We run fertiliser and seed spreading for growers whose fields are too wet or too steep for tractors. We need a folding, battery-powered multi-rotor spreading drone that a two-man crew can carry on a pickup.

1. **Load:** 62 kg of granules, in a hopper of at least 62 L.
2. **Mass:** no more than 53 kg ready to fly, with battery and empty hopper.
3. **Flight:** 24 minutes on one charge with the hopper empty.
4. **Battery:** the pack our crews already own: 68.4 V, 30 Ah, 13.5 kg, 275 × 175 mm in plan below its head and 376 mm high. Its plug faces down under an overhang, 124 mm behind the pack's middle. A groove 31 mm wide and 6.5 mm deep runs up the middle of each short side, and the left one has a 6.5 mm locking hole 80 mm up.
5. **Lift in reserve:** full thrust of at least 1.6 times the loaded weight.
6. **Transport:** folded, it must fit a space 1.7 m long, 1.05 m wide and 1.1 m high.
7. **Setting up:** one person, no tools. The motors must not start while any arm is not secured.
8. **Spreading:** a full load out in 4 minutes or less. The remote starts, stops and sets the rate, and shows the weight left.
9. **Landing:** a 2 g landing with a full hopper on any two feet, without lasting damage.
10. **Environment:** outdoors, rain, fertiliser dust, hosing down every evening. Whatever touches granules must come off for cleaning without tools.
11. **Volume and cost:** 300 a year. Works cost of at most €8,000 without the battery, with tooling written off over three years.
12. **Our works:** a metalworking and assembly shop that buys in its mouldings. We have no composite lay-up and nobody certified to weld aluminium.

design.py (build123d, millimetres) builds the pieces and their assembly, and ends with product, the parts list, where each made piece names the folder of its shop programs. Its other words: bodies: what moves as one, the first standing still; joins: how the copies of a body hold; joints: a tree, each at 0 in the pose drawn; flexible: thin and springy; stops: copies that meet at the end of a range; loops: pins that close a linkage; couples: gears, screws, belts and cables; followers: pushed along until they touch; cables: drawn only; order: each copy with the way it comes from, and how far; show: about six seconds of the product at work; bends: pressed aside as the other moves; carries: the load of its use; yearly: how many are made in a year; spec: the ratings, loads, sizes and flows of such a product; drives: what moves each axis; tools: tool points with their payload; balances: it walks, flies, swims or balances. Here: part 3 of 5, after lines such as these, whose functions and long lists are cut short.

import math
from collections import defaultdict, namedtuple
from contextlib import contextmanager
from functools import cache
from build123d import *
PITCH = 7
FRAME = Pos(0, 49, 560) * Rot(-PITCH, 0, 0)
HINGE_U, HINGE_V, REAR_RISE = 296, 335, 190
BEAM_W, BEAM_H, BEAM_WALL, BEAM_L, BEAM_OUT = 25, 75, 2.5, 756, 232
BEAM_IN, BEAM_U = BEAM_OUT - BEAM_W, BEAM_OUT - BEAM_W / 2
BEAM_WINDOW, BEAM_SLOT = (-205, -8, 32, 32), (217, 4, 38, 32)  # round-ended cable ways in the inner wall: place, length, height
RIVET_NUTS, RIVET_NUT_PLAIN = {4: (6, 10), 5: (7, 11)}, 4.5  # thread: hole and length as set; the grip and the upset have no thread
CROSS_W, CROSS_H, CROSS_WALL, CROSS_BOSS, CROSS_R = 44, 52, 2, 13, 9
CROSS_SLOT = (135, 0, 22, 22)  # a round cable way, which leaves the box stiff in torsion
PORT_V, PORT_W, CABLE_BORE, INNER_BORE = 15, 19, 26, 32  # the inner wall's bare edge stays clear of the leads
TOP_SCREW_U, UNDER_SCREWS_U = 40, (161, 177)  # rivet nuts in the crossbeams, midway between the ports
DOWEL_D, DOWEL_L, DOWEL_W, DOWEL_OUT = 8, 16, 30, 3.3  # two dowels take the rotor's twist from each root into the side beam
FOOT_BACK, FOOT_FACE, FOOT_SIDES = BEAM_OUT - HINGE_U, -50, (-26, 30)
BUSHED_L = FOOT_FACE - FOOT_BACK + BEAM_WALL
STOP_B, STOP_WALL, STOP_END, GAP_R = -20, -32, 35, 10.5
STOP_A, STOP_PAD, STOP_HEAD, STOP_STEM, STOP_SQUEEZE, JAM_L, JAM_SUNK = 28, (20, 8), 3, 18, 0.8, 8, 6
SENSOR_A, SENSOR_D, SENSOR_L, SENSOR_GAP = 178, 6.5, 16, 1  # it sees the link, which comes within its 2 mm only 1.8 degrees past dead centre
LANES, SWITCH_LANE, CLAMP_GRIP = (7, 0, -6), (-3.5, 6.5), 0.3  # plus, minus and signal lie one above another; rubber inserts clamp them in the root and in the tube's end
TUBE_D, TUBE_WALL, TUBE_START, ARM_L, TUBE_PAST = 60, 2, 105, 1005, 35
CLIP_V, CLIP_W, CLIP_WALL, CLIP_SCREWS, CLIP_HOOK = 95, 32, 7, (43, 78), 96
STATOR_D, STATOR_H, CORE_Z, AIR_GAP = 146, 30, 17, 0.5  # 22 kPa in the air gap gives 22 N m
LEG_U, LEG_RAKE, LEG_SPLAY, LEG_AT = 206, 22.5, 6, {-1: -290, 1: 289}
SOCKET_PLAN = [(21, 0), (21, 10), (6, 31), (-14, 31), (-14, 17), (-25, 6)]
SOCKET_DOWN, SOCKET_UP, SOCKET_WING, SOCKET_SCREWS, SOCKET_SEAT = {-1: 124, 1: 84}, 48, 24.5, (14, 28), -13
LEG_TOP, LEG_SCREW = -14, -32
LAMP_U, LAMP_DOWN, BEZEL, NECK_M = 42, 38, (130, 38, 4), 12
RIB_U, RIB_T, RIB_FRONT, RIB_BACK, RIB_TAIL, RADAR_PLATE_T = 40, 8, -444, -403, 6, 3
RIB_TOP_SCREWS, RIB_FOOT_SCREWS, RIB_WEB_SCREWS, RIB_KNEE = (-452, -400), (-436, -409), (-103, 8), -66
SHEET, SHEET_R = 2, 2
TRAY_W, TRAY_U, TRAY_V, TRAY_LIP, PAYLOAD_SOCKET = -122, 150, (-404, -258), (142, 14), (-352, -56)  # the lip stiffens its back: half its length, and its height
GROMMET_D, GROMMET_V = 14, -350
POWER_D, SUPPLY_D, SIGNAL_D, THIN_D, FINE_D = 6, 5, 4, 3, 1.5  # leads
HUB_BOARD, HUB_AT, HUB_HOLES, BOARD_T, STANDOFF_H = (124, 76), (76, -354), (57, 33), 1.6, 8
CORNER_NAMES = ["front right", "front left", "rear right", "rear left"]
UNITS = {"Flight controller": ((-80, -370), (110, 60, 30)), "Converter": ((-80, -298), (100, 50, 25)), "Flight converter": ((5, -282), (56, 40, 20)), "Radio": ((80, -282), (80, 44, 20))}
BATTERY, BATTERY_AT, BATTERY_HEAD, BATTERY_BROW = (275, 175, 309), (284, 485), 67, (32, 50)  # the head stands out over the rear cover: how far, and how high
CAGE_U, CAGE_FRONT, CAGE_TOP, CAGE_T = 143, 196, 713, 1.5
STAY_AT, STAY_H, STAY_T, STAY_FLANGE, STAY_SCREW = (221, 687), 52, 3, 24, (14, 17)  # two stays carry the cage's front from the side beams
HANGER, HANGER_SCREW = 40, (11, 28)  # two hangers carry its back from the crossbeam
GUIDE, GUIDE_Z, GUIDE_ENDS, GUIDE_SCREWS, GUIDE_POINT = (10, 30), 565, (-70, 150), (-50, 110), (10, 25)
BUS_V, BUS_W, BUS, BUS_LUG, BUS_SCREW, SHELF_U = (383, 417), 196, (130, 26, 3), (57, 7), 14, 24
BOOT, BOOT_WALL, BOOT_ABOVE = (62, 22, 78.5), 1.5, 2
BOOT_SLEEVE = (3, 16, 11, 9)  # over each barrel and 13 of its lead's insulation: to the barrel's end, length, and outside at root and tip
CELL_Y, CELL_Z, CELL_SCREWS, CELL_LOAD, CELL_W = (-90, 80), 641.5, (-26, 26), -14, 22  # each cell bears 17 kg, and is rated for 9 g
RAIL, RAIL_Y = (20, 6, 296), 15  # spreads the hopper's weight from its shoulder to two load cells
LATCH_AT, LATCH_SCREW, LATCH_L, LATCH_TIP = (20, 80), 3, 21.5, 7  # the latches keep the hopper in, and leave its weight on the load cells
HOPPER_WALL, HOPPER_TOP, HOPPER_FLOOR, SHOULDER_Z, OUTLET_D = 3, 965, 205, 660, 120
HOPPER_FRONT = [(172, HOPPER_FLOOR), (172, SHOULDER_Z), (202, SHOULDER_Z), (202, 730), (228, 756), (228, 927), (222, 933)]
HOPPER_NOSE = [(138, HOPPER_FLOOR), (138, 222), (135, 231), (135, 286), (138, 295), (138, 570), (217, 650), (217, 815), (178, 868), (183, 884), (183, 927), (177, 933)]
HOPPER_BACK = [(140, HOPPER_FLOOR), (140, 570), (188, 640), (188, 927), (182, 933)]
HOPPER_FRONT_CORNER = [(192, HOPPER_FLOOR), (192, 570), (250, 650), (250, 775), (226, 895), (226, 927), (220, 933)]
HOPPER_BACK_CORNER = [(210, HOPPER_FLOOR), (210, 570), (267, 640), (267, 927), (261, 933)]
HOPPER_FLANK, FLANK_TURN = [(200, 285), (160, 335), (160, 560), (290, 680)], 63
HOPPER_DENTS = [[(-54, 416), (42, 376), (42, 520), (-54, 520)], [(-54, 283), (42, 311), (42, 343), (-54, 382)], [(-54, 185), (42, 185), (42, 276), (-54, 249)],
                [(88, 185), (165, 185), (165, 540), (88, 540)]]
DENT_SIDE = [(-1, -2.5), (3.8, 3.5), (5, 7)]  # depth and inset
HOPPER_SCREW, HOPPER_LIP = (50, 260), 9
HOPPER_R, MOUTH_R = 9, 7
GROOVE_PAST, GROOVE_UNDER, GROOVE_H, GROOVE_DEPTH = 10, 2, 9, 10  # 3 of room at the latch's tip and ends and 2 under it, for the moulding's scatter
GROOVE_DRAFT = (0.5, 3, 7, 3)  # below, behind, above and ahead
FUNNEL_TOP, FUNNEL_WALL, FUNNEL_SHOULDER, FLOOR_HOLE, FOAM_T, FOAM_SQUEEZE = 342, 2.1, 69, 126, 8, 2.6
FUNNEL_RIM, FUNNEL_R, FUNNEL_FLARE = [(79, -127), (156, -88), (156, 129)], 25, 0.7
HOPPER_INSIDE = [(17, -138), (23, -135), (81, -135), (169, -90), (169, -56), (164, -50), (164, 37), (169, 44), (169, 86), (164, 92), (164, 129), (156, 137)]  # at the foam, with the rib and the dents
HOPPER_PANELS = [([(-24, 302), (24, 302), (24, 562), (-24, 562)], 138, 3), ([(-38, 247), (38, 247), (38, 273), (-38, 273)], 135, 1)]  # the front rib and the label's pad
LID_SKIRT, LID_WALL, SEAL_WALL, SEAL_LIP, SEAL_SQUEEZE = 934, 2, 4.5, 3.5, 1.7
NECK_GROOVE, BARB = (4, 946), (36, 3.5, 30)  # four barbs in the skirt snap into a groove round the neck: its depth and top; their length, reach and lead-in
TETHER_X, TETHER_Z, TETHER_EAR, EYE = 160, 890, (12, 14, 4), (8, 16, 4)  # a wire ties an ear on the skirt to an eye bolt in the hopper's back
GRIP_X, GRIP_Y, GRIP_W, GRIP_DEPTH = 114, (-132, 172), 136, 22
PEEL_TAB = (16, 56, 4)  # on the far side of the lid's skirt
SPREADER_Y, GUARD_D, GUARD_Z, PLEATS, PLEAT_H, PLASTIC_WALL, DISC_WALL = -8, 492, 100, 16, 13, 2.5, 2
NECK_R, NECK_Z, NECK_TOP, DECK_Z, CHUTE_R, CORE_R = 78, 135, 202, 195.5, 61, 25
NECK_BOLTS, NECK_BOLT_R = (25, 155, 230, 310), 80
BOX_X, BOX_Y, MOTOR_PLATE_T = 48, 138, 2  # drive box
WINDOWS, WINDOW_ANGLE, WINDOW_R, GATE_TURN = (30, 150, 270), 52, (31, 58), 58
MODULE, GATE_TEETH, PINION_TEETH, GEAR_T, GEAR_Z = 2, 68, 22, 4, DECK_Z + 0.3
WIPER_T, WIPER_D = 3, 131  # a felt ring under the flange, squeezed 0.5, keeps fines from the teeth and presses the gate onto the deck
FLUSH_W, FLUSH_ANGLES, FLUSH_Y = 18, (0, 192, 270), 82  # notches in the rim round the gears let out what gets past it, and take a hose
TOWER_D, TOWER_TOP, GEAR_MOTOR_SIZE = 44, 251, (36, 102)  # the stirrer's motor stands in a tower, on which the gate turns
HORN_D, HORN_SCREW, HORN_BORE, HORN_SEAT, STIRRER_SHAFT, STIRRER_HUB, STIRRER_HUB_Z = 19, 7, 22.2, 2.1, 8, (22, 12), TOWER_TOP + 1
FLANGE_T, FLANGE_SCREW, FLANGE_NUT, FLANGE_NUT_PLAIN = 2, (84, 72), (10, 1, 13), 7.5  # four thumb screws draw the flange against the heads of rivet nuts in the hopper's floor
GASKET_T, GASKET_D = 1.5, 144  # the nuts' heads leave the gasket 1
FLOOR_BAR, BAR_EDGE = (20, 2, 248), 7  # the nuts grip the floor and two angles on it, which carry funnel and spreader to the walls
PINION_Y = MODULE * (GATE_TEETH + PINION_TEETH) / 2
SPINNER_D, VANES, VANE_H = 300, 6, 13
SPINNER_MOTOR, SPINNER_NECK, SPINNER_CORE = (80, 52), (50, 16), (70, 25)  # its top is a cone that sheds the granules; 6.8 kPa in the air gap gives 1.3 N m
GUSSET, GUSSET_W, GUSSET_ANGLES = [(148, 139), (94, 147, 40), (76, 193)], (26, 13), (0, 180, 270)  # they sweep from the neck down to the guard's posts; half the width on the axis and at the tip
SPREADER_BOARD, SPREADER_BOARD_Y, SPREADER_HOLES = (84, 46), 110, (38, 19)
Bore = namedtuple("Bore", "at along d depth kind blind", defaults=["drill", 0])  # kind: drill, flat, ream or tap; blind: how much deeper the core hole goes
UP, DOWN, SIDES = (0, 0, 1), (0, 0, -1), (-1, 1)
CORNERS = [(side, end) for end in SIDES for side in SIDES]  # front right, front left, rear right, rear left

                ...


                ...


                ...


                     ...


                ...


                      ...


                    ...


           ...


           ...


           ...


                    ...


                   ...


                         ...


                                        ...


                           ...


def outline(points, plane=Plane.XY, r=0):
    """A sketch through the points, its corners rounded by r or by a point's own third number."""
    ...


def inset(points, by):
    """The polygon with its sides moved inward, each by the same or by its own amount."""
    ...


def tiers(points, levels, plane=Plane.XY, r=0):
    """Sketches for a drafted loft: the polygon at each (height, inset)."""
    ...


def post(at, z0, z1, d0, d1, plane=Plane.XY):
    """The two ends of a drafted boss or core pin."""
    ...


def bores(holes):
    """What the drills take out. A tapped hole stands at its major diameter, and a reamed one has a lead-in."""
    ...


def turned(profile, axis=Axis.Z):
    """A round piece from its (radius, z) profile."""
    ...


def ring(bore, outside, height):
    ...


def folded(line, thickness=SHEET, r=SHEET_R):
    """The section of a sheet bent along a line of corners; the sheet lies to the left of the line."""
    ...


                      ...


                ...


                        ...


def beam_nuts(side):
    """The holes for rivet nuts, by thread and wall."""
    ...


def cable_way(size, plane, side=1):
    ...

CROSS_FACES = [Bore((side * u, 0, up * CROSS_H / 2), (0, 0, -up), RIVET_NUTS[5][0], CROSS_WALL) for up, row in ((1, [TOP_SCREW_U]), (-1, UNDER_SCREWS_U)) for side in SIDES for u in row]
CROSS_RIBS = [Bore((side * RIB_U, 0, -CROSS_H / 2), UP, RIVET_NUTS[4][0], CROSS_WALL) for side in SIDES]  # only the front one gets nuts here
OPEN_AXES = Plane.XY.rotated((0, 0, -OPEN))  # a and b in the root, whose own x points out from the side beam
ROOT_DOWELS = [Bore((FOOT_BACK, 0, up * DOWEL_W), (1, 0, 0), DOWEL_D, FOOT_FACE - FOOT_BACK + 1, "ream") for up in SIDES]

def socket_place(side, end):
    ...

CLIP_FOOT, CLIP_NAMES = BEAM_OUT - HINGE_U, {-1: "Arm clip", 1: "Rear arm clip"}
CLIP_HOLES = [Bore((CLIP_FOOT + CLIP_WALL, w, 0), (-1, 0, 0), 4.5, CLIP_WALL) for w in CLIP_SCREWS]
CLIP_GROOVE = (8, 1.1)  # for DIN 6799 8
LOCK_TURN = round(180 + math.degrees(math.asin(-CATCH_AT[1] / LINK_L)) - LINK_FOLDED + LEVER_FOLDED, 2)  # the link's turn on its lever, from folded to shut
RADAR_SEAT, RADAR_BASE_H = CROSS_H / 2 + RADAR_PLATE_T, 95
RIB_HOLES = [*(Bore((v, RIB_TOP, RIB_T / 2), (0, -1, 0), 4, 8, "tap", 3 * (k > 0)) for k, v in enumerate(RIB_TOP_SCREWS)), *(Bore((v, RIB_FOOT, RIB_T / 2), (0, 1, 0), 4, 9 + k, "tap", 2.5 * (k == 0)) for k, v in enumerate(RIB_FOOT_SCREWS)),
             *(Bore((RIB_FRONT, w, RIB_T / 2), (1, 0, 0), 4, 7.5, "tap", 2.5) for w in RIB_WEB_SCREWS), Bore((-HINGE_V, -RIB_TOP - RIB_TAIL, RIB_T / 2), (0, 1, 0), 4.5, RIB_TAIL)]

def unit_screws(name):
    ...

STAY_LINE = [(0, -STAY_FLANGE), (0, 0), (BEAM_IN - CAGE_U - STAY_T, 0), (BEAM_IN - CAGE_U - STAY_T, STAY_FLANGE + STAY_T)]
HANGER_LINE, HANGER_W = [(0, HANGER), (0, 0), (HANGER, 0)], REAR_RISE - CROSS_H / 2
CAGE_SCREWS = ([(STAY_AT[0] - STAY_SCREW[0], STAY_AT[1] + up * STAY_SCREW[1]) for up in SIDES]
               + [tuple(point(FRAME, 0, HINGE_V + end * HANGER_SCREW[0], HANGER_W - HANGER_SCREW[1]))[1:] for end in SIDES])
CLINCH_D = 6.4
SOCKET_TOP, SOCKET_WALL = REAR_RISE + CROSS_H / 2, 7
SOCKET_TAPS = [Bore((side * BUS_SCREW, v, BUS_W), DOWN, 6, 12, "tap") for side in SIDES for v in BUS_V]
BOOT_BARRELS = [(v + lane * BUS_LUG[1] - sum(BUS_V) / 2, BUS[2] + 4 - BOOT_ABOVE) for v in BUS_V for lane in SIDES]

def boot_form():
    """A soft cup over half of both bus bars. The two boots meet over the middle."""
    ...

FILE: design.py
def make_terminal_boot():
    wide, high, deep = BOOT
    with BuildPart() as boot:
        add(boot_form())
        for side in SIDES:  # a room for each pole, with a wall between them
            loft(tiers(box(side * BOOT_WALL / 2, side * wide / 2, -high / 2, high / 2), [(0, 0), (deep - 1.5 * BOOT_WALL, 0.7)], r=2.5), ruled=True, mode=Mode.SUBTRACT)
        extrude(outline(box(-wide, wide, -high, -BOOT_ABOVE)), SHELF_U, mode=Mode.SUBTRACT)
        extrude([disc(7.4, xy(deep + BOOT_SLEEVE[0]), p) for p in BOOT_BARRELS], -BOOT_SLEEVE[0] - 2 * BOOT_WALL, mode=Mode.SUBTRACT)
        extrude([disc(POWER_D - CLAMP_GRIP, xy(deep), p) for p in BOOT_BARRELS], BOOT_SLEEVE[1], mode=Mode.SUBTRACT)
    return boot.part


LUG_L, LUG_T = 24, 1.5


def make_cable_lug():
    with BuildPart() as lug:
        extrude(outline(box(-5.5, 12, -5.5, 5.5), r=3), LUG_T)
        extrude(disc(8, yz(10), (0, 4)), LUG_L - 10)
        Hole(2.65)
    return lug.part


def make_load_cell():
    """Held at both ends, and loaded in the middle."""
    end, foot = CELL_SCREWS[1] + 9, CELL_SCREWS[1] - 9
    with BuildPart() as cell:
        extrude(outline(doubled([(-CELL_W, end), (0, end), (0, foot), (-2, foot)])), CELL_W / 2, both=True)
        extrude(disc(12, at=(CELL_LOAD, 0)), SHOULDER_Z - RAIL[1] - CELL_Z, both=True)
        extrude(disc(5.5, at=(CELL_LOAD, 0)), CELL_W, both=True, mode=Mode.SUBTRACT)
        extrude([disc(9, Plane.YZ, (side * 11.5, 0)) for side in SIDES] + [disc(5.5, Plane.YZ, (y, 0)) for y in CELL_SCREWS], -CELL_W, mode=Mode.SUBTRACT)
    return cell.part


def make_lock_sensor(): return turned(box(0, SENSOR_D / 2, 0, SENSOR_L))
def make_payload_socket(): return turned([(0, -12), (NECK_M / 2, -12), (NECK_M / 2, 0), (9, 0), (9, 4), (7.5, 4), (7.5, 26), (5, 34), (0, 34)])


# ---------------------------------------------------------------- hopper and lid

HOPPER_HOLES = ([Bore((side * HOPPER_SCREW[0], -HOPPER_NOSE[2][0], HOPPER_SCREW[1]), (0, 1, 0), 4.5, HOPPER_WALL) for side in SIDES]
                + [Bore((TETHER_X, HOPPER_BACK[-2][0], TETHER_Z), (0, -1, 0), 4.5, HOPPER_WALL)]
                + [Bore((x, y + SPREADER_Y, HOPPER_FLOOR), UP, 11, HOPPER_WALL) for x, y in (polar(NECK_BOLT_R, a) for a in NECK_BOLTS)]  # they clear the spreader's bolts, and drain the room under the funnel
                + [Bore((x, y + SPREADER_Y, HOPPER_FLOOR), UP, RIVET_NUTS[5][0], HOPPER_WALL) for x, y in four(*FLANGE_SCREW)])


def softened(points, wall):
    """A view with the radii that a rotational mould wants, or with wall the same view further in."""
    points, corners = anticlockwise(points), []
    for before, p, after, moved in zip(points[-1:] + points[:-1], points, points[1:] + points[:1], inset(points, wall)):
        a, b = Vector(p) - Vector(before), Vector(after) - Vector(p)
        wanted = MOUTH_R if p[1] == HOPPER_TOP else HOPPER_R
        corners.append((*moved, min(wanted, 0.45 * min(a.length, b.length) / tan(a.get_angle(b) / 2)) - math.copysign(wall, a.cross(b).Z)))
    return outline(corners, Plane.XZ)


def hopper_form(wall=0):
    """The hopper's outside, or with wall the room in it: what its views have in common."""
    def necked(rows):
        (p, z), (deep, high) = rows[-1], NECK_GROOVE
        return [*rows[:-1], (p - deep, z + deep), (p - deep, high), (p, high + deep), (p, HOPPER_TOP)]

    def view(right, left, turn):
        return Rot(0, 0, turn) * softened([*necked(right), *((-p, z) for p, z in reversed(necked(left)))], wall)

    with BuildPart() as form:
        extrude(view(HOPPER_FRONT, HOPPER_FRONT, 0), 400, both=True)
        extrude(view(HOPPER_BACK, HOPPER_NOSE, 90), 400, both=True, mode=Mode.INTERSECT)
        for turn in (45, 135):
            extrude(view(HOPPER_BACK_CORNER, HOPPER_FRONT_CORNER, turn), 400, both=True, mode=Mode.INTERSECT)
        for side in SIDES:
            extrude(Rot(0, 0, side * (90 - FLANK_TURN) - 90) * softened([*HOPPER_FLANK, (290, 285)], -wall), 400, both=True, mode=Mode.SUBTRACT)
            wall_x = HOPPER_FRONT[0][0]
            for dent in HOPPER_DENTS:
                loft([outline(inset(dent, by - wall * 0.3), yz(side * (wall_x - deep - wall)), 10.5 - by + wall * 0.3) for deep, by in DENT_SIDE], ruled=True, mode=Mode.SUBTRACT)
            waist = HOPPER_FRONT[2][0] - BEAM_U  # the latches' groove runs along the side beam
            groove = box(LATCH_AT[0] - GROOVE_PAST, LATCH_AT[1] + GROOVE_PAST, BEAM_H / 2 - GROOVE_UNDER, BEAM_H / 2 + GROOVE_H)
            floor = waist - GROOVE_DEPTH
            levels = [(waist + 1, [by + wall * 1.1 for by in GROOVE_DRAFT]), (floor, [wall] * 4), *[(floor - wall * cos(a) * 0.9, [wall * sin(a) * 0.9] * 4) for a in (50, 15) if wall]]
            loft([beam_place(side) * outline(inset(groove, [-by for by in out]), yz(side * x), 1.5 + min(out)) for x, out in levels], ruled=True, mode=Mode.SUBTRACT)
        for face, y, proud in HOPPER_PANELS:
            loft(tiers(face, [(-wall - 1, wall * 0.25 - 2), (proud - wall, 2 * proud + wall * 0.25)], xz(-y), 10), ruled=True)
    return form.part


def make_hopper():
    with BuildPart() as hopper:
        add(hopper_form())
        add(hopper_form(HOPPER_WALL), mode=Mode.SUBTRACT)
        extrude(disc(FLOOR_HOLE, xy(HOPPER_FLOOR), (0, SPREADER_Y)), HOPPER_WALL, mode=Mode.SUBTRACT)
        extrude(filling_hole(), -HOPPER_WALL, mode=Mode.SUBTRACT)
        add(bores(HOPPER_HOLES), mode=Mode.SUBTRACT)
    return hopper.part


FLOOR_TOP, FOAM_Z = HOPPER_FLOOR + HOPPER_WALL, FUNNEL_TOP - FOAM_T

def funnel_rim(z, by): return outline(inset(mirrored(FUNNEL_RIM), by), xy(z), FUNNEL_R - by)


def funnel_form(wall=0):
    """The funnel's outside: spigot, shoulder, cone and collar. With wall, the room in it."""
    knee, centre, spigot = funnel_rim(FOAM_Z + 0.3 * wall, wall), Vector(0, SPREADER_Y, FLOOR_TOP + wall), OUTLET_D + 2 * (FUNNEL_WALL - wall)
    def under(p): return centre + Vector(p.X, p.Y - SPREADER_Y).normalized() * (FUNNEL_SHOULDER - 0.55 * wall)
    with BuildPart() as form:
        loft([Face(Wire([Edge.make_three_point_arc(*(under(edge @ t) for t in (0, 0.5, 1))) for edge in knee.outer_wire().edges()])), knee], ruled=True)
        fillet(form.edges().group_by(Axis.Z)[0], FUNNEL_WALL + 1 - wall)
        loft([knee, funnel_rim(FUNNEL_TOP, wall - FUNNEL_FLARE)], ruled=True)
        loft(post((0, SPREADER_Y), HOPPER_FLOOR, centre.Z, spigot, spigot + 0.4))
    return form.part


def make_hopper_funnel():
    with BuildPart() as funnel:
        add(funnel_form())
        add(funnel_form(FUNNEL_WALL), mode=Mode.SUBTRACT)
    return funnel.part


def make_funnel_seal():
    with BuildPart() as foam:
        extrude(outline(inset(mirrored(HOPPER_INSIDE), -FOAM_SQUEEZE), r=3), FOAM_T)
        extrude(funnel_rim(0, 0), FOAM_T, mode=Mode.SUBTRACT)
    return foam.part


BAR_HOLES = [Bore((FLOOR_BAR[0] - BAR_EDGE, end * FLANGE_SCREW[1] + turn * SPREADER_Y, FLOOR_BAR[1]), DOWN, RIVET_NUTS[5][0], FLOOR_BAR[1]) for end in SIDES for turn in SIDES]


def make_floor_bar():  # the same angle serves both sides
    leg, wall, length = FLOOR_BAR
    with BuildPart() as bar:
        extrude(outline([(0, 0), (leg, 0), (leg, wall), (wall, wall), (wall, leg), (0, leg)], Plane.XZ), length / 2, both=True)
        add(bores(BAR_HOLES), mode=Mode.SUBTRACT)
    return bar.part


def mouth():
    """The plan of the hopper's neck."""
    x, front, back, cut_front, cut_back = HOPPER_FRONT[-1][0], HOPPER_NOSE[-1][0], HOPPER_BACK[-1][0], HOPPER_FRONT_CORNER[-1][0] * math.sqrt(2), HOPPER_BACK_CORNER[-1][0] * math.sqrt(2)
    return mirrored([(cut_front - front, -front), (x, x - cut_front), (x, cut_back - x), (cut_back - back, back)])


def filling_hole(): return outline(inset(mouth(), HOPPER_LIP), xy(HOPPER_TOP), 12)


def grip(side, z, by):
    return outline(inset(box(side * GRIP_X - GRIP_W / 2, side * GRIP_X + GRIP_W / 2, *GRIP_Y), by), xy(z), GRIP_W / 2 - 8 - by)


def lid_form():
    with BuildPart() as form:
        extrude(outline(inset(mouth(), SEAL_SQUEEZE)), LID_WALL)
        for side in SIDES:
            loft([grip(side, 0, 0), grip(side, -GRIP_DEPTH, 8)], ruled=True)
    return form.part


def make_lid():
    with BuildPart() as lid:
        add(lid_form())
        for side in SIDES:
            loft([grip(side, LID_WALL, 0), grip(side, 0, LID_WALL), grip(side, LID_WALL - GRIP_DEPTH, 7 + LID_WALL)], ruled=True, mode=Mode.SUBTRACT)
    return lid.part


def seal_form():
    with BuildPart() as form:
        top = LID_WALL + SEAL_LIP
        loft(tiers(mouth(), [(LID_SKIRT - HOPPER_TOP, -SEAL_WALL - 0.3), (top - 4, -SEAL_WALL + 0.3), (top, 3.5 - SEAL_WALL)]), ruled=True)
        edge, (out, wide, thick) = HOPPER_FRONT[-1][0] + SEAL_WALL, PEEL_TAB
        loft(tiers(box(edge - 3, edge + out, -wide / 2, wide / 2), [(LID_SKIRT - HOPPER_TOP, 0), (LID_SKIRT - HOPPER_TOP + thick, 0.1)], r=3), ruled=True)
        edge, (out, wide, thick) = HOPPER_BACK[-1][0] + SEAL_WALL, TETHER_EAR
        loft(tiers(box(TETHER_X - wide / 2, TETHER_X + wide / 2, edge - 3, edge + out), [(LID_SKIRT - HOPPER_TOP, 0), (LID_SKIRT - HOPPER_TOP + thick, 0.1)], r=3), ruled=True)
    return form.part


TETHER_HOLE = (TETHER_X, HOPPER_BACK[-1][0] + SEAL_WALL + TETHER_EAR[0] / 2, LID_SKIRT - HOPPER_TOP)


def barbs():
    """One in the middle of each side: a long ramp that leads in, and a short one that lies under the groove's flank."""
    (_, reach, slope), tip, foot = BARB, NECK_GROOVE[1] - HOPPER_TOP - 0.5, LID_SKIRT - HOPPER_TOP
    section = [(2, foot + 1), (0.8, foot + 1), (-reach, foot + 1 + (reach + 0.8) / tan(slope)), (-reach, tip), (2, tip + reach + 2)]
    walls = {0: HOPPER_FRONT, 90: HOPPER_BACK, 180: HOPPER_FRONT, 270: HOPPER_NOSE}
    return [Rot(0, 0, turn) * outline([(rows[-1][0] + out, z) for out, z in section], Plane.XZ) for turn, rows in walls.items()]


def make_lid_seal():
    """A rubber rim that is bonded to the lid's edge, and snaps over the hopper's neck."""
    with BuildPart() as seal:
        add(seal_form())
        loft(tiers(mouth(), [(LID_SKIRT - HOPPER_TOP, -0.8), (-MOUTH_R - 3, SEAL_SQUEEZE - 0.2), (LID_WALL, SEAL_SQUEEZE)]), ruled=True, mode=Mode.SUBTRACT)
        extrude(outline(inset(mouth(), 6)), 10, mode=Mode.SUBTRACT)
        extrude(barbs(), BARB[0] / 2, both=True)
        extrude(disc(3, xy(TETHER_HOLE[2]), TETHER_HOLE[:2]), TETHER_EAR[2], mode=Mode.SUBTRACT)
    return seal.part


def make_eye_bolt():
    bore, outside, wide = EYE
    with BuildPart() as bolt:
        add(turned([(0, -12), (2, -12), (2, 0), (5, 0), (5, 2.5), (0, 2.5)]))
        extrude(disc(outside, Plane.XZ, (0, outside / 2)), wide / 2, both=True)
        extrude(disc(bore, Plane.XZ, (0, outside / 2)), wide, both=True, mode=Mode.SUBTRACT)
    return bolt.part


# ---------------------------------------------------------------- spreader, about its own axis

BOLT_POINTS = [polar(NECK_BOLT_R, a) for a in NECK_BOLTS]
DECK_UNDER, TOWER_UNDER, PLATE_Z = DECK_Z - 3, TOWER_TOP - 3, NECK_Z - MOTOR_PLATE_T
STIRRER_SCREWS, SPINNER_SCREWS = [polar(14, 45 + 90 * k) for k in range(4)], four(9, 9)
SERVO_SCREWS, SERVO_TAB_Z = [(10 + side * 24.5, PINION_Y) for side in SIDES], DECK_UNDER - 9
NECK_GLAND = Bore((-20, BOX_Y + 3, 172), (0, -1, 0), 12, 7)


def window(angle, plane=Plane.XY, wider=0):
    with BuildSketch() as sector:
        Circle(WINDOW_R[1])
        Circle(WINDOW_R[0], mode=Mode.SUBTRACT)
        add(outline([(0, 0), *(polar(120, angle + k * (WINDOW_ANGLE + wider) / 2) for k in (-1, 0, 1))]), mode=Mode.INTERSECT)
        fillet(sector.vertices(), 3)
    return plane * sector.face()


def gusset_plan(): return doubled([(0, GUSSET_W[0]), (GUSSET[0][0], GUSSET_W[1])])


def gusset(wall=0):
    """A hollow buttress along x: its outside, or with wall the room in it."""
    (tip, high), (*knee, r), (root, top) = GUSSET
    side = inset([(0, NECK_Z - 2 * wall), (tip + 1, NECK_Z - 2 * wall), (tip - 1, high), tuple(knee), (root, top), (0, top)], wall)
    with BuildPart() as form:
        loft(tiers(gusset_plan(), [(NECK_Z - bool(wall), wall), (top, wall + (top - NECK_Z) * tan(4))]), ruled=True)
        extrude(outline([(*p, (r + wall) * (k == 3)) for k, p in enumerate(side)], Plane.XZ), 40, both=True, mode=Mode.INTERSECT)
    return form.part


def neck_form(wall=0, top=NECK_TOP):
    """The neck's outside with its gussets, bolt ribs and drive box, or with wall the room in it."""
    rise, bottom = NECK_TOP - top, NECK_Z - bool(wall)
    with BuildPart() as form:
        loft(post((0, 0), bottom, top, 2 * (NECK_R + 6 - wall), 2 * (NECK_R - wall + rise * tan(5))))
        loft(tiers(box(-BOX_X, BOX_X, 0, BOX_Y), [(bottom, wall - 1.5), (top, wall)], r=6), ruled=True)
        for at in BOLT_POINTS:
            loft(post(at, bottom, top, 18 - 2 * wall, 14 - 2 * wall))
        add([Rot(0, 0, angle) * gusset(wall) for angle in GUSSET_ANGLES])
    return form.part


def neck_outside():
    """The neck with the recess that gate and pinion lie in."""
    with BuildPart() as form:
        add(neck_form())
        loft(post((0, 0), DECK_Z, NECK_TOP, 2 * (NECK_R - 4), 2 * (NECK_R - 3.2)), mode=Mode.SUBTRACT)
        loft(tiers(box(-BOX_X, BOX_X, 0, BOX_Y), [(DECK_Z, 3), (NECK_TOP, 2.7)], r=6), ruled=True, mode=Mode.SUBTRACT)
        notch = mirrored([(FLUSH_W / 2, DECK_Z), (FLUSH_W / 2 + 0.5, NECK_TOP + 1)])
        extrude([Rot(0, 0, angle) * outline(notch, yz(NECK_R)) for angle in FLUSH_ANGLES], 6, both=True, mode=Mode.SUBTRACT)
        extrude(Pos(0, FLUSH_Y, 0) * outline(notch, Plane.YZ), BOX_X + 2, both=True, mode=Mode.SUBTRACT)
        loft(post((0, 0), DECK_Z, TOWER_TOP, TOWER_D, TOWER_D - 1.2))
        loft(post((0, PINION_Y), DECK_Z - HORN_SEAT, DECK_Z, HORN_BORE, HORN_BORE + 0.1), mode=Mode.SUBTRACT)  # the horn's seal lies on this shoulder, under the pinion
        for at in STIRRER_SCREWS:
            loft(post(at, TOWER_TOP - 1.9, TOWER_TOP, 3.2, 7), mode=Mode.SUBTRACT)
    return form.part


def neck_plan(grow=0):
    with BuildSketch() as plan:
        Circle(NECK_R + grow)
        add(outline(box(-BOX_X - min(grow, 1.5), BOX_X + min(grow, 1.5), 0, BOX_Y + min(grow, 1.5)), r=6))
        add([Rot(0, 0, angle) * outline(gusset_plan(), r=2) for angle in GUSSET_ANGLES])
        with Locations(*BOLT_POINTS):
            Circle(7 + min(grow, 2))
        with Locations(*BOLT_POINTS):
            Circle(2.75, mode=Mode.SUBTRACT)
    return plan.face()


def make_spreader_neck(holes=(NECK_GLAND,)):
    with BuildPart() as neck:
        add(neck_outside())
        add(neck_form(PLASTIC_WALL, DECK_UNDER), mode=Mode.SUBTRACT)
        loft(post((0, 0), DECK_UNDER, TOWER_UNDER, TOWER_D - 2 * PLASTIC_WALL, TOWER_D - 2 * PLASTIC_WALL - 1.2), mode=Mode.SUBTRACT)
        for r in (CHUTE_R, CORE_R):  # the granules fall between these two tubes
            revolve(outline([(r, DECK_UNDER), (r + 2.8, DECK_UNDER), (r + 2.2, NECK_Z), (r + 0.6, NECK_Z)], Plane.XZ), Axis.Z)
        extrude(outline(mirrored([(9, DECK_UNDER), (8.4, NECK_Z)]), xz(CHUTE_R + 1.5)), CHUTE_R - CORE_R + 1)
        extrude(outline(mirrored([(6.2, DECK_UNDER), (6.8, NECK_Z)]), xz(CHUTE_R + 5)), CHUTE_R - CORE_R + 10, mode=Mode.SUBTRACT)  # cable duct
        for at in SERVO_SCREWS:
            loft(post(at, SERVO_TAB_Z, DECK_UNDER, 6.2, 6.4))
            loft(post(at, SERVO_TAB_Z, SERVO_TAB_Z + 10, 2.4, 2.15), mode=Mode.SUBTRACT)
        cored = [disc(5.5, xy(190), p) for p in BOLT_POINTS] + [disc(3.2, xy(TOWER_UNDER), p) for p in STIRRER_SCREWS] + [disc(9, xy(TOWER_UNDER)), disc(HORN_D + 0.6, xy(DECK_UNDER), (0, PINION_Y))]
        extrude(cored + [window(a, xy(DECK_UNDER)) for a in WINDOWS], 16, mode=Mode.SUBTRACT)
        extrude(disc(STIRRER_SHAFT + 2.4, xy(TOWER_UNDER)), 2, mode=Mode.SUBTRACT)  # the stirrer's seal
        add(bores(holes), mode=Mode.SUBTRACT)
    return neck.part


def make_spreader_flange():
    x, y = (size + 10 for size in FLANGE_SCREW)
    with BuildPart() as flange:
        extrude(outline(mirrored([(x, -y, 10), (x, y, 10), (BOX_X + 1, y + 12, 10), (BOX_X + 1, BOX_Y + 1, 7)])), FLANGE_T)
        holes = [disc(OUTLET_D), disc(HORN_BORE, at=(0, PINION_Y)), *(disc(CLINCH_D, at=p) for p in BOLT_POINTS), *(disc(5.5, at=p) for p in four(*FLANGE_SCREW))]
        extrude(holes, FLANGE_T, mode=Mode.SUBTRACT)
    return flange.part


def make_neck_gasket():
    with BuildPart() as gasket:
        with BuildSketch():
            Circle(GASKET_D / 2)
            with Locations((0, PINION_Y)):
                Circle(HORN_BORE / 2 + 10)
                Circle(HORN_BORE / 2, mode=Mode.SUBTRACT)
            Circle(OUTLET_D / 2, mode=Mode.SUBTRACT)
        extrude(amount=GASKET_T)
    return gasket.part


def make_motor_plate():
    with BuildPart() as plate:
        extrude(neck_plan(6), MOTOR_PLATE_T)
        holes = [window(a, wider=40) for a in WINDOWS] + [disc(3.4, at=p) for p in SPINNER_SCREWS] + [disc(8, at=(0, 18))] + [disc(4.2, at=(x, y + SPREADER_BOARD_Y)) for x, y in four(*SPREADER_HOLES)]
        extrude(holes, MOTOR_PLATE_T, mode=Mode.SUBTRACT)
    return plate.part


def teeth(count, numbers, first):
    """Involute teeth of 20 degrees with 0.3 of backlash, as points up one flank and down the other."""
    pitch = MODULE * count / 2
    base, involute = pitch * cos(20), lambda a: math.degrees(math.tan(a) - a)
    radii = [pitch + MODULE * k for k in (-1.25, -0.6, -0.2, 0.2, 0.6, 1)]
    half = [math.degrees((math.pi * MODULE / 2 - 0.15) / 2 / pitch) + involute(math.radians(20)) - involute(math.acos(min(base / r, 1))) for r in radii]
    flank = list(zip(radii, half))
    return [polar(r, first + 360 * k / count + side * a) for k in numbers for side, rows in ((-1, flank), (1, flank[::-1])) for r, a in rows]


def make_gate():  # drawn shut
    with BuildPart() as gate:
        with BuildSketch():
            Circle(MODULE * (GATE_TEETH / 2 - 1.25) + 0.05)
            add(outline([(0, 0), *teeth(GATE_TEETH, range(-13, 3), 90)]))
            add([window(a - GATE_TURN) for a in WINDOWS], mode=Mode.SUBTRACT)
            Circle(TOWER_D / 2 + 0.3, mode=Mode.SUBTRACT)
        extrude(amount=GEAR_T)
    return gate.part


def make_gate_wiper(): return ring(OUTLET_D, WIPER_D, WIPER_T)


def make_gate_pinion():
    with BuildPart() as pinion:
        extrude(outline(teeth(PINION_TEETH, range(PINION_TEETH), 180 / PINION_TEETH - 90)).cut(*(disc(3.1, at=hole.at[:2]) for hole in HORN_TAPS)).face(), GEAR_T)
    return pinion.part


def make_gate_servo():
    with BuildPart() as case:
        extrude(outline(box(-10, 30, -10, 10), xy(DECK_UNDER - 1), 1.5), -38)
        extrude(outline(box(-18, 38, -9, 9), xy(SERVO_TAB_Z), 1.5), -2.5)
        extrude([disc(3.4, xy(SERVO_TAB_Z), (x, 0)) for x, _ in SERVO_SCREWS], -2.5, mode=Mode.SUBTRACT)
        extrude(disc(6.1, xy(DECK_UNDER)), -10, mode=Mode.SUBTRACT)
    return case.part


STIRRER_Z, STIRRER_LINE = STIRRER_HUB_Z + STIRRER_HUB[1], [(-50, 50), (-28, 0), (28, 0), (50, 50)]  # it is fitted with its arms down, round the tower
STIRRER_HUB_TAPS = [*(Bore((0, side * 7.5, STIRRER_HUB[1]), DOWN, 4, STIRRER_HUB[1], "tap") for side in SIDES), Bore((STIRRER_HUB[0] / 2, 0, STIRRER_HUB[1] / 2), (-1, 0, 0), 5, 7.9, "tap")]
HORN_TAPS = [Bore((side * HORN_SCREW, 0, GEAR_Z), DOWN, 3, GEAR_Z - DECK_UNDER + 0.7, "tap") for side in SIDES]
GEAR_MOTOR_TAPS = [Bore((*p, TOWER_UNDER), DOWN, 3, 7, "tap") for p in STIRRER_SCREWS]
SPINNER_SEAT = PLATE_Z - SPINNER_MOTOR[1]
SPINNER_STATOR_TAPS = [Bore((*p, PLATE_Z), DOWN, 3, 6, "tap") for p in SPINNER_SCREWS]
SPINNER_ROTOR_TAPS = [Bore((*p, SPINNER_SEAT), UP, 4, 7.5, "tap") for p in four(16, 16)]


def make_servo_shaft():
    with BuildPart() as horn:
        extrude(disc(6, xy(DECK_UNDER - 10)), 10)
        extrude(disc(HORN_D, xy(GEAR_Z)), -HORN_TAPS[0].depth)
        add(bores(HORN_TAPS), mode=Mode.SUBTRACT)
    return horn.part


def make_stirrer_shaft():
    r = STIRRER_SHAFT / 2 - 0.01
    with BuildPart() as shaft:
        extrude(disc(2 * r, xy(TOWER_UNDER - 14)), STIRRER_Z - 1 - TOWER_UNDER + 14)
        extrude(outline(box(STIRRER_SHAFT / 2 - 1, r, -r, r), xy(STIRRER_HUB_Z)), STIRRER_HUB[1], mode=Mode.SUBTRACT)
    return shaft.part


def make_stirrer_hub():
    with BuildPart() as hub:
        add(ring(STIRRER_SHAFT, *STIRRER_HUB))
        add(bores(STIRRER_HUB_TAPS), mode=Mode.SUBTRACT)
    return hub.part


def make_stirrer_motor():
    r, top, end = GEAR_MOTOR_SIZE[0] / 2, TOWER_UNDER, TOWER_UNDER - GEAR_MOTOR_SIZE[1]
    with BuildPart() as motor:  # gearbox 40, motor 50, encoder 12
        revolve(outline([(4.05, top), (r, top), (r, top - 40), (r - 0.3, top - 40), (r - 0.3, end + 12), (r - 1, end + 12), (r - 1, end), (0, end), (0, top - 14), (4.05, top - 14)], Plane.XZ), Axis.Z)
        add(bores(GEAR_MOTOR_TAPS), mode=Mode.SUBTRACT)
    return motor.part


def make_stirrer():
    with BuildPart() as stirrer:
        extrude(outline(folded(STIRRER_LINE), Plane.XZ), 12, both=True)
        extrude([disc(4.2, at=hole.at[:2]) for hole in STIRRER_HUB_TAPS[:2]], SHEET, mode=Mode.SUBTRACT)
    return stirrer.part


def make_spinner_stator():
    r, core, under = SPINNER_MOTOR[0] / 2, SPINNER_CORE[0] / 2, PLATE_Z - SPINNER_NECK[1] - 2
    with BuildPart() as stator:
        revolve(outline([(0, PLATE_Z), (SPINNER_NECK[0] / 2, PLATE_Z), (r, under + 2), (r, under), (core, under), (core, under - SPINNER_CORE[1]), (5.05, under - SPINNER_CORE[1]), (5.05, PLATE_Z - 8), (0, PLATE_Z - 8)], Plane.XZ), Axis.Z)
        add(bores(SPINNER_STATOR_TAPS), mode=Mode.SUBTRACT)
    return stator.part


def make_spinner_rotor():
    r, magnet, rim = SPINNER_MOTOR[0] / 2, SPINNER_CORE[0] / 2 + AIR_GAP, PLATE_Z - SPINNER_NECK[1] - 2.5
    floor = rim - SPINNER_CORE[1]
    with BuildPart() as rotor:
        revolve(outline([(0, SPINNER_SEAT + 1), (5, SPINNER_SEAT + 1), (5, SPINNER_SEAT), (r, SPINNER_SEAT), (r, rim), (magnet, rim), (magnet, floor), (5, floor), (5, PLATE_Z - 8), (0, PLATE_Z - 8)], Plane.XZ), Axis.Z)
        add(bores(SPINNER_ROTOR_TAPS), mode=Mode.SUBTRACT)
    return rotor.part


def spinner_form():
    r = SPINNER_D / 2
    with BuildPart() as form:
        loft(post((0, 0), SPINNER_SEAT - DISC_WALL, SPINNER_SEAT, SPINNER_D - 0.6, SPINNER_D))
        for k in range(VANES):
            loft(tiers(box(SPINNER_MOTOR[0] / 2 + 3, r - 2, -1, 1), [(SPINNER_SEAT, 0), (SPINNER_SEAT + VANE_H, 0.2)], Plane.XY.rotated((0, 0, 360 * k / VANES))), ruled=True)
    return form.part


def make_spinner():
    with BuildPart() as spinner:
        add(spinner_form())
        extrude([disc(4.5, xy(SPINNER_SEAT), h.at[:2]) for h in SPINNER_ROTOR_TAPS], -DISC_WALL, mode=Mode.SUBTRACT)
    return spinner.part


def guard_form(wall=0):
    """The guard's top side: a flat rim, a cone, pointed pleats and four posts. With wall, the room under it."""
    r, rim = GUARD_D / 2, GUARD_Z + DISC_WALL - wall
    with BuildPart() as form:
        cone = [(152, rim), (112, PLATE_Z - 6 - wall), (96, PLATE_Z - 4 - wall), (94 - wall * 0.6, PLATE_Z - wall), (0, PLATE_Z - wall)]
        revolve(outline([(0, GUARD_Z - 2 * wall), (r + wall, GUARD_Z - 2 * wall), (r - 0.3 + wall, rim), *cone], Plane.XZ), Axis.Z)
        pleat = extrude(outline(doubled([(r - 3, 0), (156, 30), (120, 23)]), xy(rim - 1)), 20, mode=Mode.PRIVATE)
        for side in SIDES:
            slope = Plane((r - 3, 0, rim - 0.3), z_dir=Vector(159 - r, 0, PLEAT_H).cross(Vector(159 - r, side * 30, 0)) * -side)
            pleat = split(pleat, slope, Keep.BOTTOM, mode=Mode.PRIVATE)
        with PolarLocations(0, PLEATS):
            add(pleat)
        block = loft(tiers(box(84, 186, -14, 14), [(rim - 1, wall), (PLATE_Z - wall, 1 + wall)]), ruled=True, mode=Mode.PRIVATE)
        with PolarLocations(0, 4):
            add(block)
    return form.part


def make_spreader_guard():
    with BuildPart() as guard:
        add(guard_form())
        add(guard_form(DISC_WALL), mode=Mode.SUBTRACT)
        extrude([disc(2 * CHUTE_R + 2, xy(PLATE_Z))] + [disc(5.5, xy(PLATE_Z), p) for p in BOLT_POINTS], -DISC_WALL, mode=Mode.SUBTRACT)
    return guard.part


# ---------------------------------------------------------------- standard parts

HEADS = {"ISO4762": {3: (5.5, 3), 4: (7, 4), 5: (8.5, 5), 6: (10, 6), 8: (13, 8)}, "ISO7380": {3: (5.7, 1.65), 4: (7.6, 2.2), 5: (9.5, 2.75), 6: (10.5, 3.3), 8: (14, 4.4)},
         "TAPPING": {2.9: (5.5, 2.4), 3.5: (6.6, 2.9), 4.2: (8, 3.5)}, "ISO10642": {3: (6.7, 1.86)}}


def make_screw(name):
    standard, size = name.split()[:2]
    d, length = (float(n) for n in size.strip("M,").split("x"))
    across, high = HEADS[standard][d]
    head = {"ISO4762": [(d / 2, 0), (across / 2, 0), (across / 2, high - d / 10), (across / 2 - d / 10, high), (0, high)], "ISO10642": [(d / 2, -high), (across / 2, 0), (0, 0)]}.get(
        standard, [(d / 2, 0), (across / 2, 0), (across / 2, high * 0.2), (across * 0.4, high * 0.65), (across * 0.24, high), (0, high)])
    with BuildPart() as screw:
        revolve(outline([(0, -length), (d / 2 - d / 10, -length), (d / 2, d / 10 - length), *head], Plane.XZ), Axis.Z)
        with BuildSketch(xy(head[-1][1])):
            RegularPolygon(d * (0.4 if standard == "ISO4762" else 0.3), 6, major_radius=False)
        extrude(amount=-high * 0.55, mode=Mode.SUBTRACT)
    return screw.part


def make_nut(d, flats, height):
    with BuildPart() as nut:
        with BuildSketch():
            RegularPolygon(flats / 2, 6, major_radius=False)
            Circle(d / 2, mode=Mode.SUBTRACT)
        extrude(amount=height)
    return nut.part


def make_pin_clip():
    with BuildPart() as clip:
        add(ring(CLIP_GROOVE[0], 16, 1))
        extrude(outline([(0, -3.3), (9, -4.2), (9, 4.2), (0, 3.3)]), 1, mode=Mode.SUBTRACT)
    return clip.part


def make_o_ring(bore, cord):
    with BuildPart() as seal:
        Torus((bore + cord) / 2, cord / 2)
    return seal.part


def make_edge_trim(x, y, wall):
    """A channel of rubber round the inside of a cable opening."""
    with BuildPart() as trim:
        for z, by, height in ((0, -0.8, 1), (-wall, 0, wall), (-wall - 0.8, -0.6, 0.8)):
            extrude(cable_way((0, 0, x - 2 * by, y - 2 * by), xy(z)), height)
        extrude(cable_way((0, 0, x - 2, y - 2), Plane.XY), wall + 1, both=True, mode=Mode.SUBTRACT)
    return trim.part


def make_lead_clamp():
    """A split rubber insert that is laid round the leads and pressed into its bore."""
    with BuildPart() as clamp:
        add(turned([(0, 1), (CABLE_BORE / 2 + 1.5, 1), (CABLE_BORE / 2 + 1.5, 0), (CABLE_BORE / 2, 0), (CABLE_BORE / 2, -BUSHED_L), (0, -BUSHED_L)]))
        holes = [*(((w, 0), d) for w, d in zip(LANES, (POWER_D, POWER_D, SIGNAL_D))), (SWITCH_LANE, THIN_D)]
        extrude([disc(d - CLAMP_GRIP, xy(1), p) for p, d in holes], -BUSHED_L - 1, mode=Mode.SUBTRACT)
    return clamp.part


def make_thumb_screw(d, length): return turned([(0, -length), (d / 2, -length), (d / 2, 0), (d, 0), (d, 4), (d * 1.8, 4), (d * 1.8, 8), (d * 1.8 - 1, 9), (0, 9)])
def make_clinch_nut(): return turned([(2.5, -0.9), (3.2, -0.9), (3.2, 0), (4.35, 0), (4.35, 2), (2.5, 2)])
def make_grommet(): return turned([(4, 2), (9, 2), (9, 0), (GROMMET_D / 2, 0), (GROMMET_D / 2, -SHEET), (8, -SHEET), (GROMMET_D / 2, -SHEET - 2), (4, -SHEET - 2)])
def rivet_nut_bore(d, top, plain, end): return [(d / 2, end), (d / 2, top - plain), (d / 2 + 0.2, top - plain), (d / 2 + 0.2, top)]
def make_rivet_nut(d): return turned([*rivet_nut_bore(d, 0, RIVET_NUT_PLAIN, -RIVET_NUTS[d][1]), (RIVET_NUTS[d][0] / 2, 0), (RIVET_NUTS[d][0] / 2, -RIVET_NUTS[d][1])])  # without the bulge that it throws behind the wall
def make_floor_nut(): return turned([*rivet_nut_bore(5, FLANGE_NUT[1], FLANGE_NUT_PLAIN, -FLANGE_NUT[2]), (FLANGE_NUT[0] / 2, FLANGE_NUT[1]), (FLANGE_NUT[0] / 2, 0), (RIVET_NUTS[5][0] / 2, 0), (RIVET_NUTS[5][0] / 2, -FLANGE_NUT[2])])  # likewise
def make_dowel(): return turned([(0, 0), (DOWEL_D / 2 - 0.8, 0), (DOWEL_D / 2, 0.8), (DOWEL_D / 2, DOWEL_L - 0.8), (DOWEL_D / 2 - 0.8, DOWEL_L), (0, DOWEL_L)])
def make_set_screw(d, length): return turned([(0, -length), (d * 0.38, -length), (d / 2, 0.6 - length), (d / 2, 0), (d / 4, 0), (d / 4, -2.3), (0, -2.3)])
def make_index_plunger(): return turned([(0, -18), (0.8, -18), (2.5, -15.5), (2.5, 0.5 - CAGE_T - GUIDE[0]), (4, 0.5 - CAGE_T - GUIDE[0]), (4, 0), (6.5, 0), (6.5, 5), (4.5, 5), (4.5, 14), (9, 18), (9, 23), (0, 25)])
def make_gland(): return turned([(3.2, -8), (6, -8), (6, 0), (8.3, 0), (8.3, 17), (6, 22), (3.2, 22)])


# ---------------------------------------------------------------- where each copy goes, in the order of assembly

PLACES, BODIES, JOINS, STEPS = defaultdict(list), defaultdict(list, frame=[]), [], [[]]
JOINTS, LOOPS, STOPS, DRIVES, BENDS, FOLLOWERS, BLADES_OPEN = [], [], [], [], [], [], {}
ARMS_OPEN = {f"{name} link": LOCK_TURN for name in CORNER_NAMES}
READY_TO_FLY = dict(ARMS_OPEN)  # the switches keep the motors off until every lock is shut; the blades are checked by the crew, not sensed
LEFT, REAR, TOP = (way(FRAME, *axis) for axis in ((1, 0, 0), (0, 1, 0), UP))


def copy(piece, place, body="frame"):
    PLACES[piece].append(place)
    BODIES[body].append(name := f"{piece}-{len(PLACES[piece])}")
    return name


def step(names, source=None, travel=0):
    STEPS[-1].append({"put": list(names)} | ({"from": list(source), "travel": travel} if travel else {}))


def put(piece, place, source=None, travel=0, body="frame"):
    step([name := copy(piece, place, body)], source, travel)
    return name


def fasten(piece, places, body="frame", travel=30):
    """Screws, nuts and pins that go in side by side, all along the first one's axis."""
    step(names := [copy(piece, place, body) for place in places], way(places[0], *UP), travel)
    return names


def then(move):
    """A second move for the last step, where its straight way ends among other pieces."""
    last = STEPS[-1][-1]
    last["path"] = [list(Vector(last.pop("from")) * last.pop("travel")), list(move)]


def facing(place, at, out):
    """A place at a point of another, with z along out."""
    return place * Plane(at, z_dir=out).location


@contextmanager
def aside(name, source, travel):
    """What is built on the bench and then goes in as one."""
    STEPS.append([])
    yield
    steps = STEPS.pop()
    STEPS[-1].append({"group": name, "steps": steps})
    step([f"@{name}"], source, travel)


def hinge(name, on, moves, place, **more):
    JOINTS.append({"name": name, "type": "hinge", "on": on, "moves": moves, "at": list(place.position), "axis": list(way(place, *UP))} | more)


def root_place(side, end): return FRAME * Plane((side * HINGE_U, end * HINGE_V, level(end)), x_dir=(side, 0, 0), z_dir=(0, 0, -side * end)).location
def arm_place(side, end): return FRAME * Plane((side * HINGE_U, end * HINGE_V, level(end)), x_dir=(0, -end, 0), z_dir=UP).location
def pod_place(side, end): return arm_place(side, end) * Pos(ARM_L, 0, 0)
def upright(place, w): return Pos(place.position) * Rot(-PITCH, 0, 0) * Pos(0, 0, w)
def corner_name(side, end): return CORNER_NAMES[CORNERS.index((side, end))]
def cell_place(side, end): return Pos(side * BEAM_IN, CELL_Y[end > 0], CELL_Z) * Rot(0, 0, 90 - 90 * side)
def lug_place(side, bar, lane): return FRAME * Pos(side * BUS_LUG[0], BUS_V[bar] + lane * BUS_LUG[1], BUS_W + BUS[2]) * Rot(0, 0, 90 - 90 * side)
def hand_name(side): return "left" if side > 0 else "right"


HUB_PLACE = FRAME * Pos(*HUB_AT, TRAY_W + STANDOFF_H)
SPREADER = Pos(0, SPREADER_Y, 0)
SPREADER_BOARD_PLACE = SPREADER * Pos(0, SPREADER_BOARD_Y, PLATE_Z + STANDOFF_H)
GLAND_PLACE = SPREADER * Pos(NECK_GLAND.at[0], BOX_Y + 0.7, NECK_GLAND.at[2]) * Rot(-88.7, 0, 0)
PAYLOAD_PLACE = facing(FRAME, (TRAY_U, *PAYLOAD_SOCKET), (1, 0, 0))
BEZEL_FLOOR = BEZEL[2] - 1.5

def build_frame():
    crossbeams = [FRAME * Pos(0, end * HINGE_V, level(end)) for end in SIDES]
    step(names := [copy("Crossbeam", place) for place in crossbeams])
    for name, place in zip(names, crossbeams):
        for holes in (CROSS_FACES[:2], CROSS_FACES[2:]):
            JOINS.extend([nut, name, "crimp"] for nut in fasten("Rivet nut M5", [facing(place, hole.at, -Vector(hole.along)) for hole in holes], travel=15))
    JOINS.extend([nut, names[0], "crimp"] for nut in fasten("Rivet nut M4", [facing(crossbeams[0], hole.at, DOWN) for hole in CROSS_RIBS], travel=15))
    fasten("Crossbeam trim", [FRAME * Pos(side * CROSS_SLOT[0], end * HINGE_V + CROSS_W / 2, level(end)) * Rot(-90, 0, 0) for side, end in CORNERS], travel=10)
    for side in SIDES:
        place = beam_place(side)
        with aside(f"{hand_name(side)} side", LEFT * side, 30):
            beam = put(f"Side beam {hand_name(side)}", place)
            for end in SIDES:
                put("Beam spacer", FRAME * Pos(side * BEAM_U, end * HINGE_V, level(end)), way(place, 0, end, 0), 65)
            for d, holes in beam_nuts(side):  # upset with a setting tool
                JOINS.extend([nut, beam, "crimp"] for nut in fasten(f"Rivet nut M{d}", [facing(place, hole.at, -Vector(hole.along)) for hole in holes], travel=15))
            for trim, size in (("Window trim", BEAM_WINDOW), ("Slot trim", BEAM_SLOT)):
                fasten(trim, [place * Plane((-side * BEAM_W / 2, *size[:2]), x_dir=(0, 1, 0), z_dir=(-side, 0, 0)).location], travel=10)
    for side, end in CORNERS:
        root = root_place(side, end)
        with aside(f"{corner_name(side, end)} root", LEFT * side, 30):
            name = put("Hinge root", root)
            JOINS.extend([dowel, name, "press"] for dowel in fasten("Root dowel", [facing(root, (FOOT_BACK + DOWEL_L - DOWEL_OUT, *hole.at[1:]), (-1, 0, 0)) for hole in ROOT_DOWELS], travel=20))
            seat = facing(root * OPEN_AXES.location, (STOP_A, STOP_B + STOP_SQUEEZE - STOP_PAD[1] - STOP_HEAD, 0), (0, 1, 0))
            step(stop := [copy("Stop bolt", seat), copy("Lock buffer", seat * Pos(0, 0, STOP_HEAD))], way(seat, *UP), 70)
            JOINS.append([*stop, "glue"])
            fasten("Jam screw, thread lock", [facing(seat, (0, 0, -STOP_STEM - JAM_L), DOWN)], travel=20)
        fasten("Root screw, thread lock", [facing(root, (FOOT_FACE, m, z), (1, 0, 0)) for m, z in four(PORT_V, PORT_W)], travel=60)
        JOINS.append([*fasten("Lead clamp", [Plane(point(root, FOOT_FACE, 0, 0), x_dir=TOP, z_dir=LEFT * side).location], travel=120), name, "press"])
    for side in SIDES:
        with aside(f"{hand_name(side)} landing gear", way(beam_place(side), *DOWN), 70):
            put(f"Skid {hand_name(side)}", Location())
            for end in SIDES:
                socket = socket_place(side, end)
                put(f"Socket {corner_name(side, end)}", socket, way(socket, *UP), 115)
                fasten("Button screw M6x45, thread lock", [facing(socket, (SOCKET_PLAN[0][0], 0, LEG_SCREW), (1, 0, 0))], travel=48)
        for end in SIDES:
            fasten("Cap screw M5x25, thread lock", [facing(beam_place(side), (side * (LEG_U + SOCKET_SEAT - BEAM_U), LEG_AT[end] + y, h - BEAM_H / 2), (-side, 0, 0)) for y, h in socket_screws(end)], travel=45)
            then(-end * REAR * 120)
    for side, end in CORNERS:
        put("Load cell", cell_place(side, end), LEFT * -side, 20)
        fasten("Cap screw M5x35, thread lock", [facing(cell_place(side, end), (-CELL_W, y, 0), (-1, 0, 0)) for y in CELL_SCREWS], travel=40)
        clip = FRAME * Plane((side * HINGE_U, end * CLIP_V, level(end)), x_dir=(side, 0, 0), z_dir=(0, side * end, 0)).location
        put(CLIP_NAMES[end], clip, LEFT * side, 20)
        fasten("Button screw M4x16, thread lock", [facing(clip, hole.at, (1, 0, 0)) for hole in CLIP_HOLES])
    for side in SIDES:
        x = side * (BEAM_IN + CELL_LOAD)
        put("Hopper rail", Pos(x, RAIL_Y, SHOULDER_Z - RAIL[1]), UP, 100)
        fasten("Cap screw M5x30, thread lock", [facing(Location(), (x, y, 2 * CELL_Z - SHOULDER_Z + RAIL[1]), DOWN) for y in CELL_Y], travel=35)


def clinched(piece, place, seats, source):
    """A bracket whose nuts are pressed in on the bench."""
    with aside(f"{piece.lower()} {len(PLACES[piece]) + 1}", source, 40):
        name = put(piece, place)
        JOINS.extend([nut, name, "press"] for nut in fasten("Clinch nut", [facing(place, at, (1, 0, 0)) for at in seats], travel=5))


def build_supply():
    for side in SIDES:
        stay = Plane((side * (CAGE_U + STAY_T), *STAY_AT), x_dir=(side, 0, 0), z_dir=(0, 1, 0)).location
        clinched("Cage stay", stay, [(0, up * STAY_SCREW[1], -STAY_SCREW[0]) for up in SIDES], LEFT * -side)
        fasten("Button screw M5x12, thread lock", [facing(stay, (STAY_LINE[-1][0] - STAY_T, up * STAY_SCREW[1], STAY_T + STAY_SCREW[0]), (-1, 0, 0)) for up in SIDES])
        hanger = FRAME * Plane((side * CAGE_U, HINGE_V, HANGER_W), x_dir=(side, 0, 0), z_dir=DOWN).location
        clinched("Cage hanger", hanger, [(SHEET, end * HANGER_SCREW[0], HANGER_SCREW[1]) for end in SIDES], LEFT * -side)
        fasten("Button screw M5x12, thread lock", [hanger * Pos(u - CAGE_U, 0, SHEET) for u in UNDER_SCREWS_U], travel=15)
    with aside("battery bay", DOWN, 260):
        put("Battery cage", Location())
        for side in SIDES:
            guide = Plane((side * (CAGE_U - CAGE_T), BATTERY_AT[0], GUIDE_Z), x_dir=(0, -side, 0), z_dir=(-side, 0, 0)).location
            put("Battery guide", guide, LEFT * -side, 20)
            fasten("Button screw M4x10, thread lock", [facing(guide, (0, y, -CAGE_T), DOWN) for y in GUIDE_SCREWS], travel=15)
    for side in SIDES:
        fasten("Button screw M5x8, thread lock", [facing(Location(), (side * (CAGE_U - CAGE_T), *p), (-side, 0, 0)) for p in CAGE_SCREWS])
    put("Battery socket", FRAME, TOP, 60)
    fasten("Cap screw M5x16, thread lock", [FRAME * Pos(side * TOP_SCREW_U, HINGE_V, SOCKET_TOP + 5) for side in SIDES])
    step([copy("Bus bar", FRAME * Pos(0, v, BUS_W)) for v in BUS_V], TOP, 40)
    fasten("Cap screw M6x12, thread lock", [FRAME * Pos(hole.at) * Pos(0, 0, BUS[2]) for hole in SOCKET_TAPS])
    lugs = [lug_place(side, bar, lane) for side in SIDES for bar in (0, 1) for lane in SIDES]
    barrels = fasten("Cable lug", lugs)
    fasten("Button screw M5x12, thread lock", [lug * Pos(0, 0, LUG_T) for lug in lugs])
    fasten("Lock nut M5", [facing(lug, (0, 0, -BUS[2]), DOWN) for lug in lugs], travel=15)
    for side, gripped in zip(SIDES, (barrels[:4], barrels[4:])):
        mouth_of_boot = FRAME * Plane((0, sum(BUS_V) / 2, BUS_W + BOOT_ABOVE), x_dir=(0, side, 0), z_dir=(side, 0, 0)).location
        boot = put("Terminal boot", mouth_of_boot, LEFT * side, 85)
        JOINS.extend([boot, barrel, "press"] for barrel in gripped)  # threaded on the leads first, and stretched over the barrels by hand


def mount_board(name, place, holes, sheet, screw="Button screw M3x6, thread lock", tub=None):
    standoffs = fasten("Standoff", [place * Pos(*p, -STANDOFF_H) for p in four(*holes)], travel=15)
    for held in [sheet] + ([put(tub, place, way(place, *UP), 100)] if tub else []):
        JOINS.extend([standoff, held, "press"] for standoff in standoffs)
    put(name, place, way(place, *UP), 100 if tub else 20)
    fasten(screw, [place * Pos(*p, BOARD_T) for p in four(*holes)], travel=10)


def build_avionics():
    put("Radar plate", FRAME * Pos(0, 0, CROSS_H / 2), TOP, 20)
    fasten("Button screw M5x12, thread lock", [FRAME * Pos(side * TOP_SCREW_U, -HINGE_V, RADAR_SEAT) for side in SIDES])
    for side in SIDES:
        rib = FRAME * yz(side * RIB_U - RIB_T / 2).location
        put("Nose rib", rib, -TOP, 60)
        fasten("Button screw M4x16, thread lock", [facing(rib, RIB_HOLES[-1].at, (0, -1, 0))])
        fasten("Button screw M4x10, thread lock", [FRAME * Pos(side * RIB_U, v, RADAR_SEAT) for v in RIB_TOP_SCREWS])
    web = FRAME * xz(RIB_FRONT).location * Pos(0, sum(RIB_WEB_SCREWS) / 2, 0)
    put("Nose web", web, -REAR, 30)
    fasten("Button screw M4x8, thread lock", [facing(FRAME, (side * RIB_U, RIB_FRONT - SHEET, w), (0, -1, 0)) for side in SIDES for w in RIB_WEB_SCREWS])
    with aside("avionics", -TOP, 120):
        tray = put("Avionics tray", FRAME)
        fasten("Grommet", [FRAME * Pos(0, GROMMET_V, TRAY_W + SHEET)], travel=10)
        mount_board("Hub board", HUB_PLACE, HUB_HOLES, tray, "Hood spacer", "Hub tub")
        for name, (at, _) in UNITS.items():
            put(name, FRAME * Pos(*at, TRAY_W + SHEET), TOP, 100)
            fasten("Unit screw, nylon patch", [facing(FRAME, (at[0] + u, at[1] + v, TRAY_W), DOWN) for u, v in unit_screws(name)])
        put("Payload socket", PAYLOAD_PLACE, LEFT, 20)
        fasten("Thin nut M12x1", [facing(PAYLOAD_PLACE, (0, 0, -SHEET), DOWN)], travel=15)
    fasten("Button screw M5x12, thread lock", [facing(FRAME, (side * u, -HINGE_V, -CROSS_H / 2 - SHEET), DOWN) for side in SIDES for u in UNDER_SCREWS_U], travel=14)
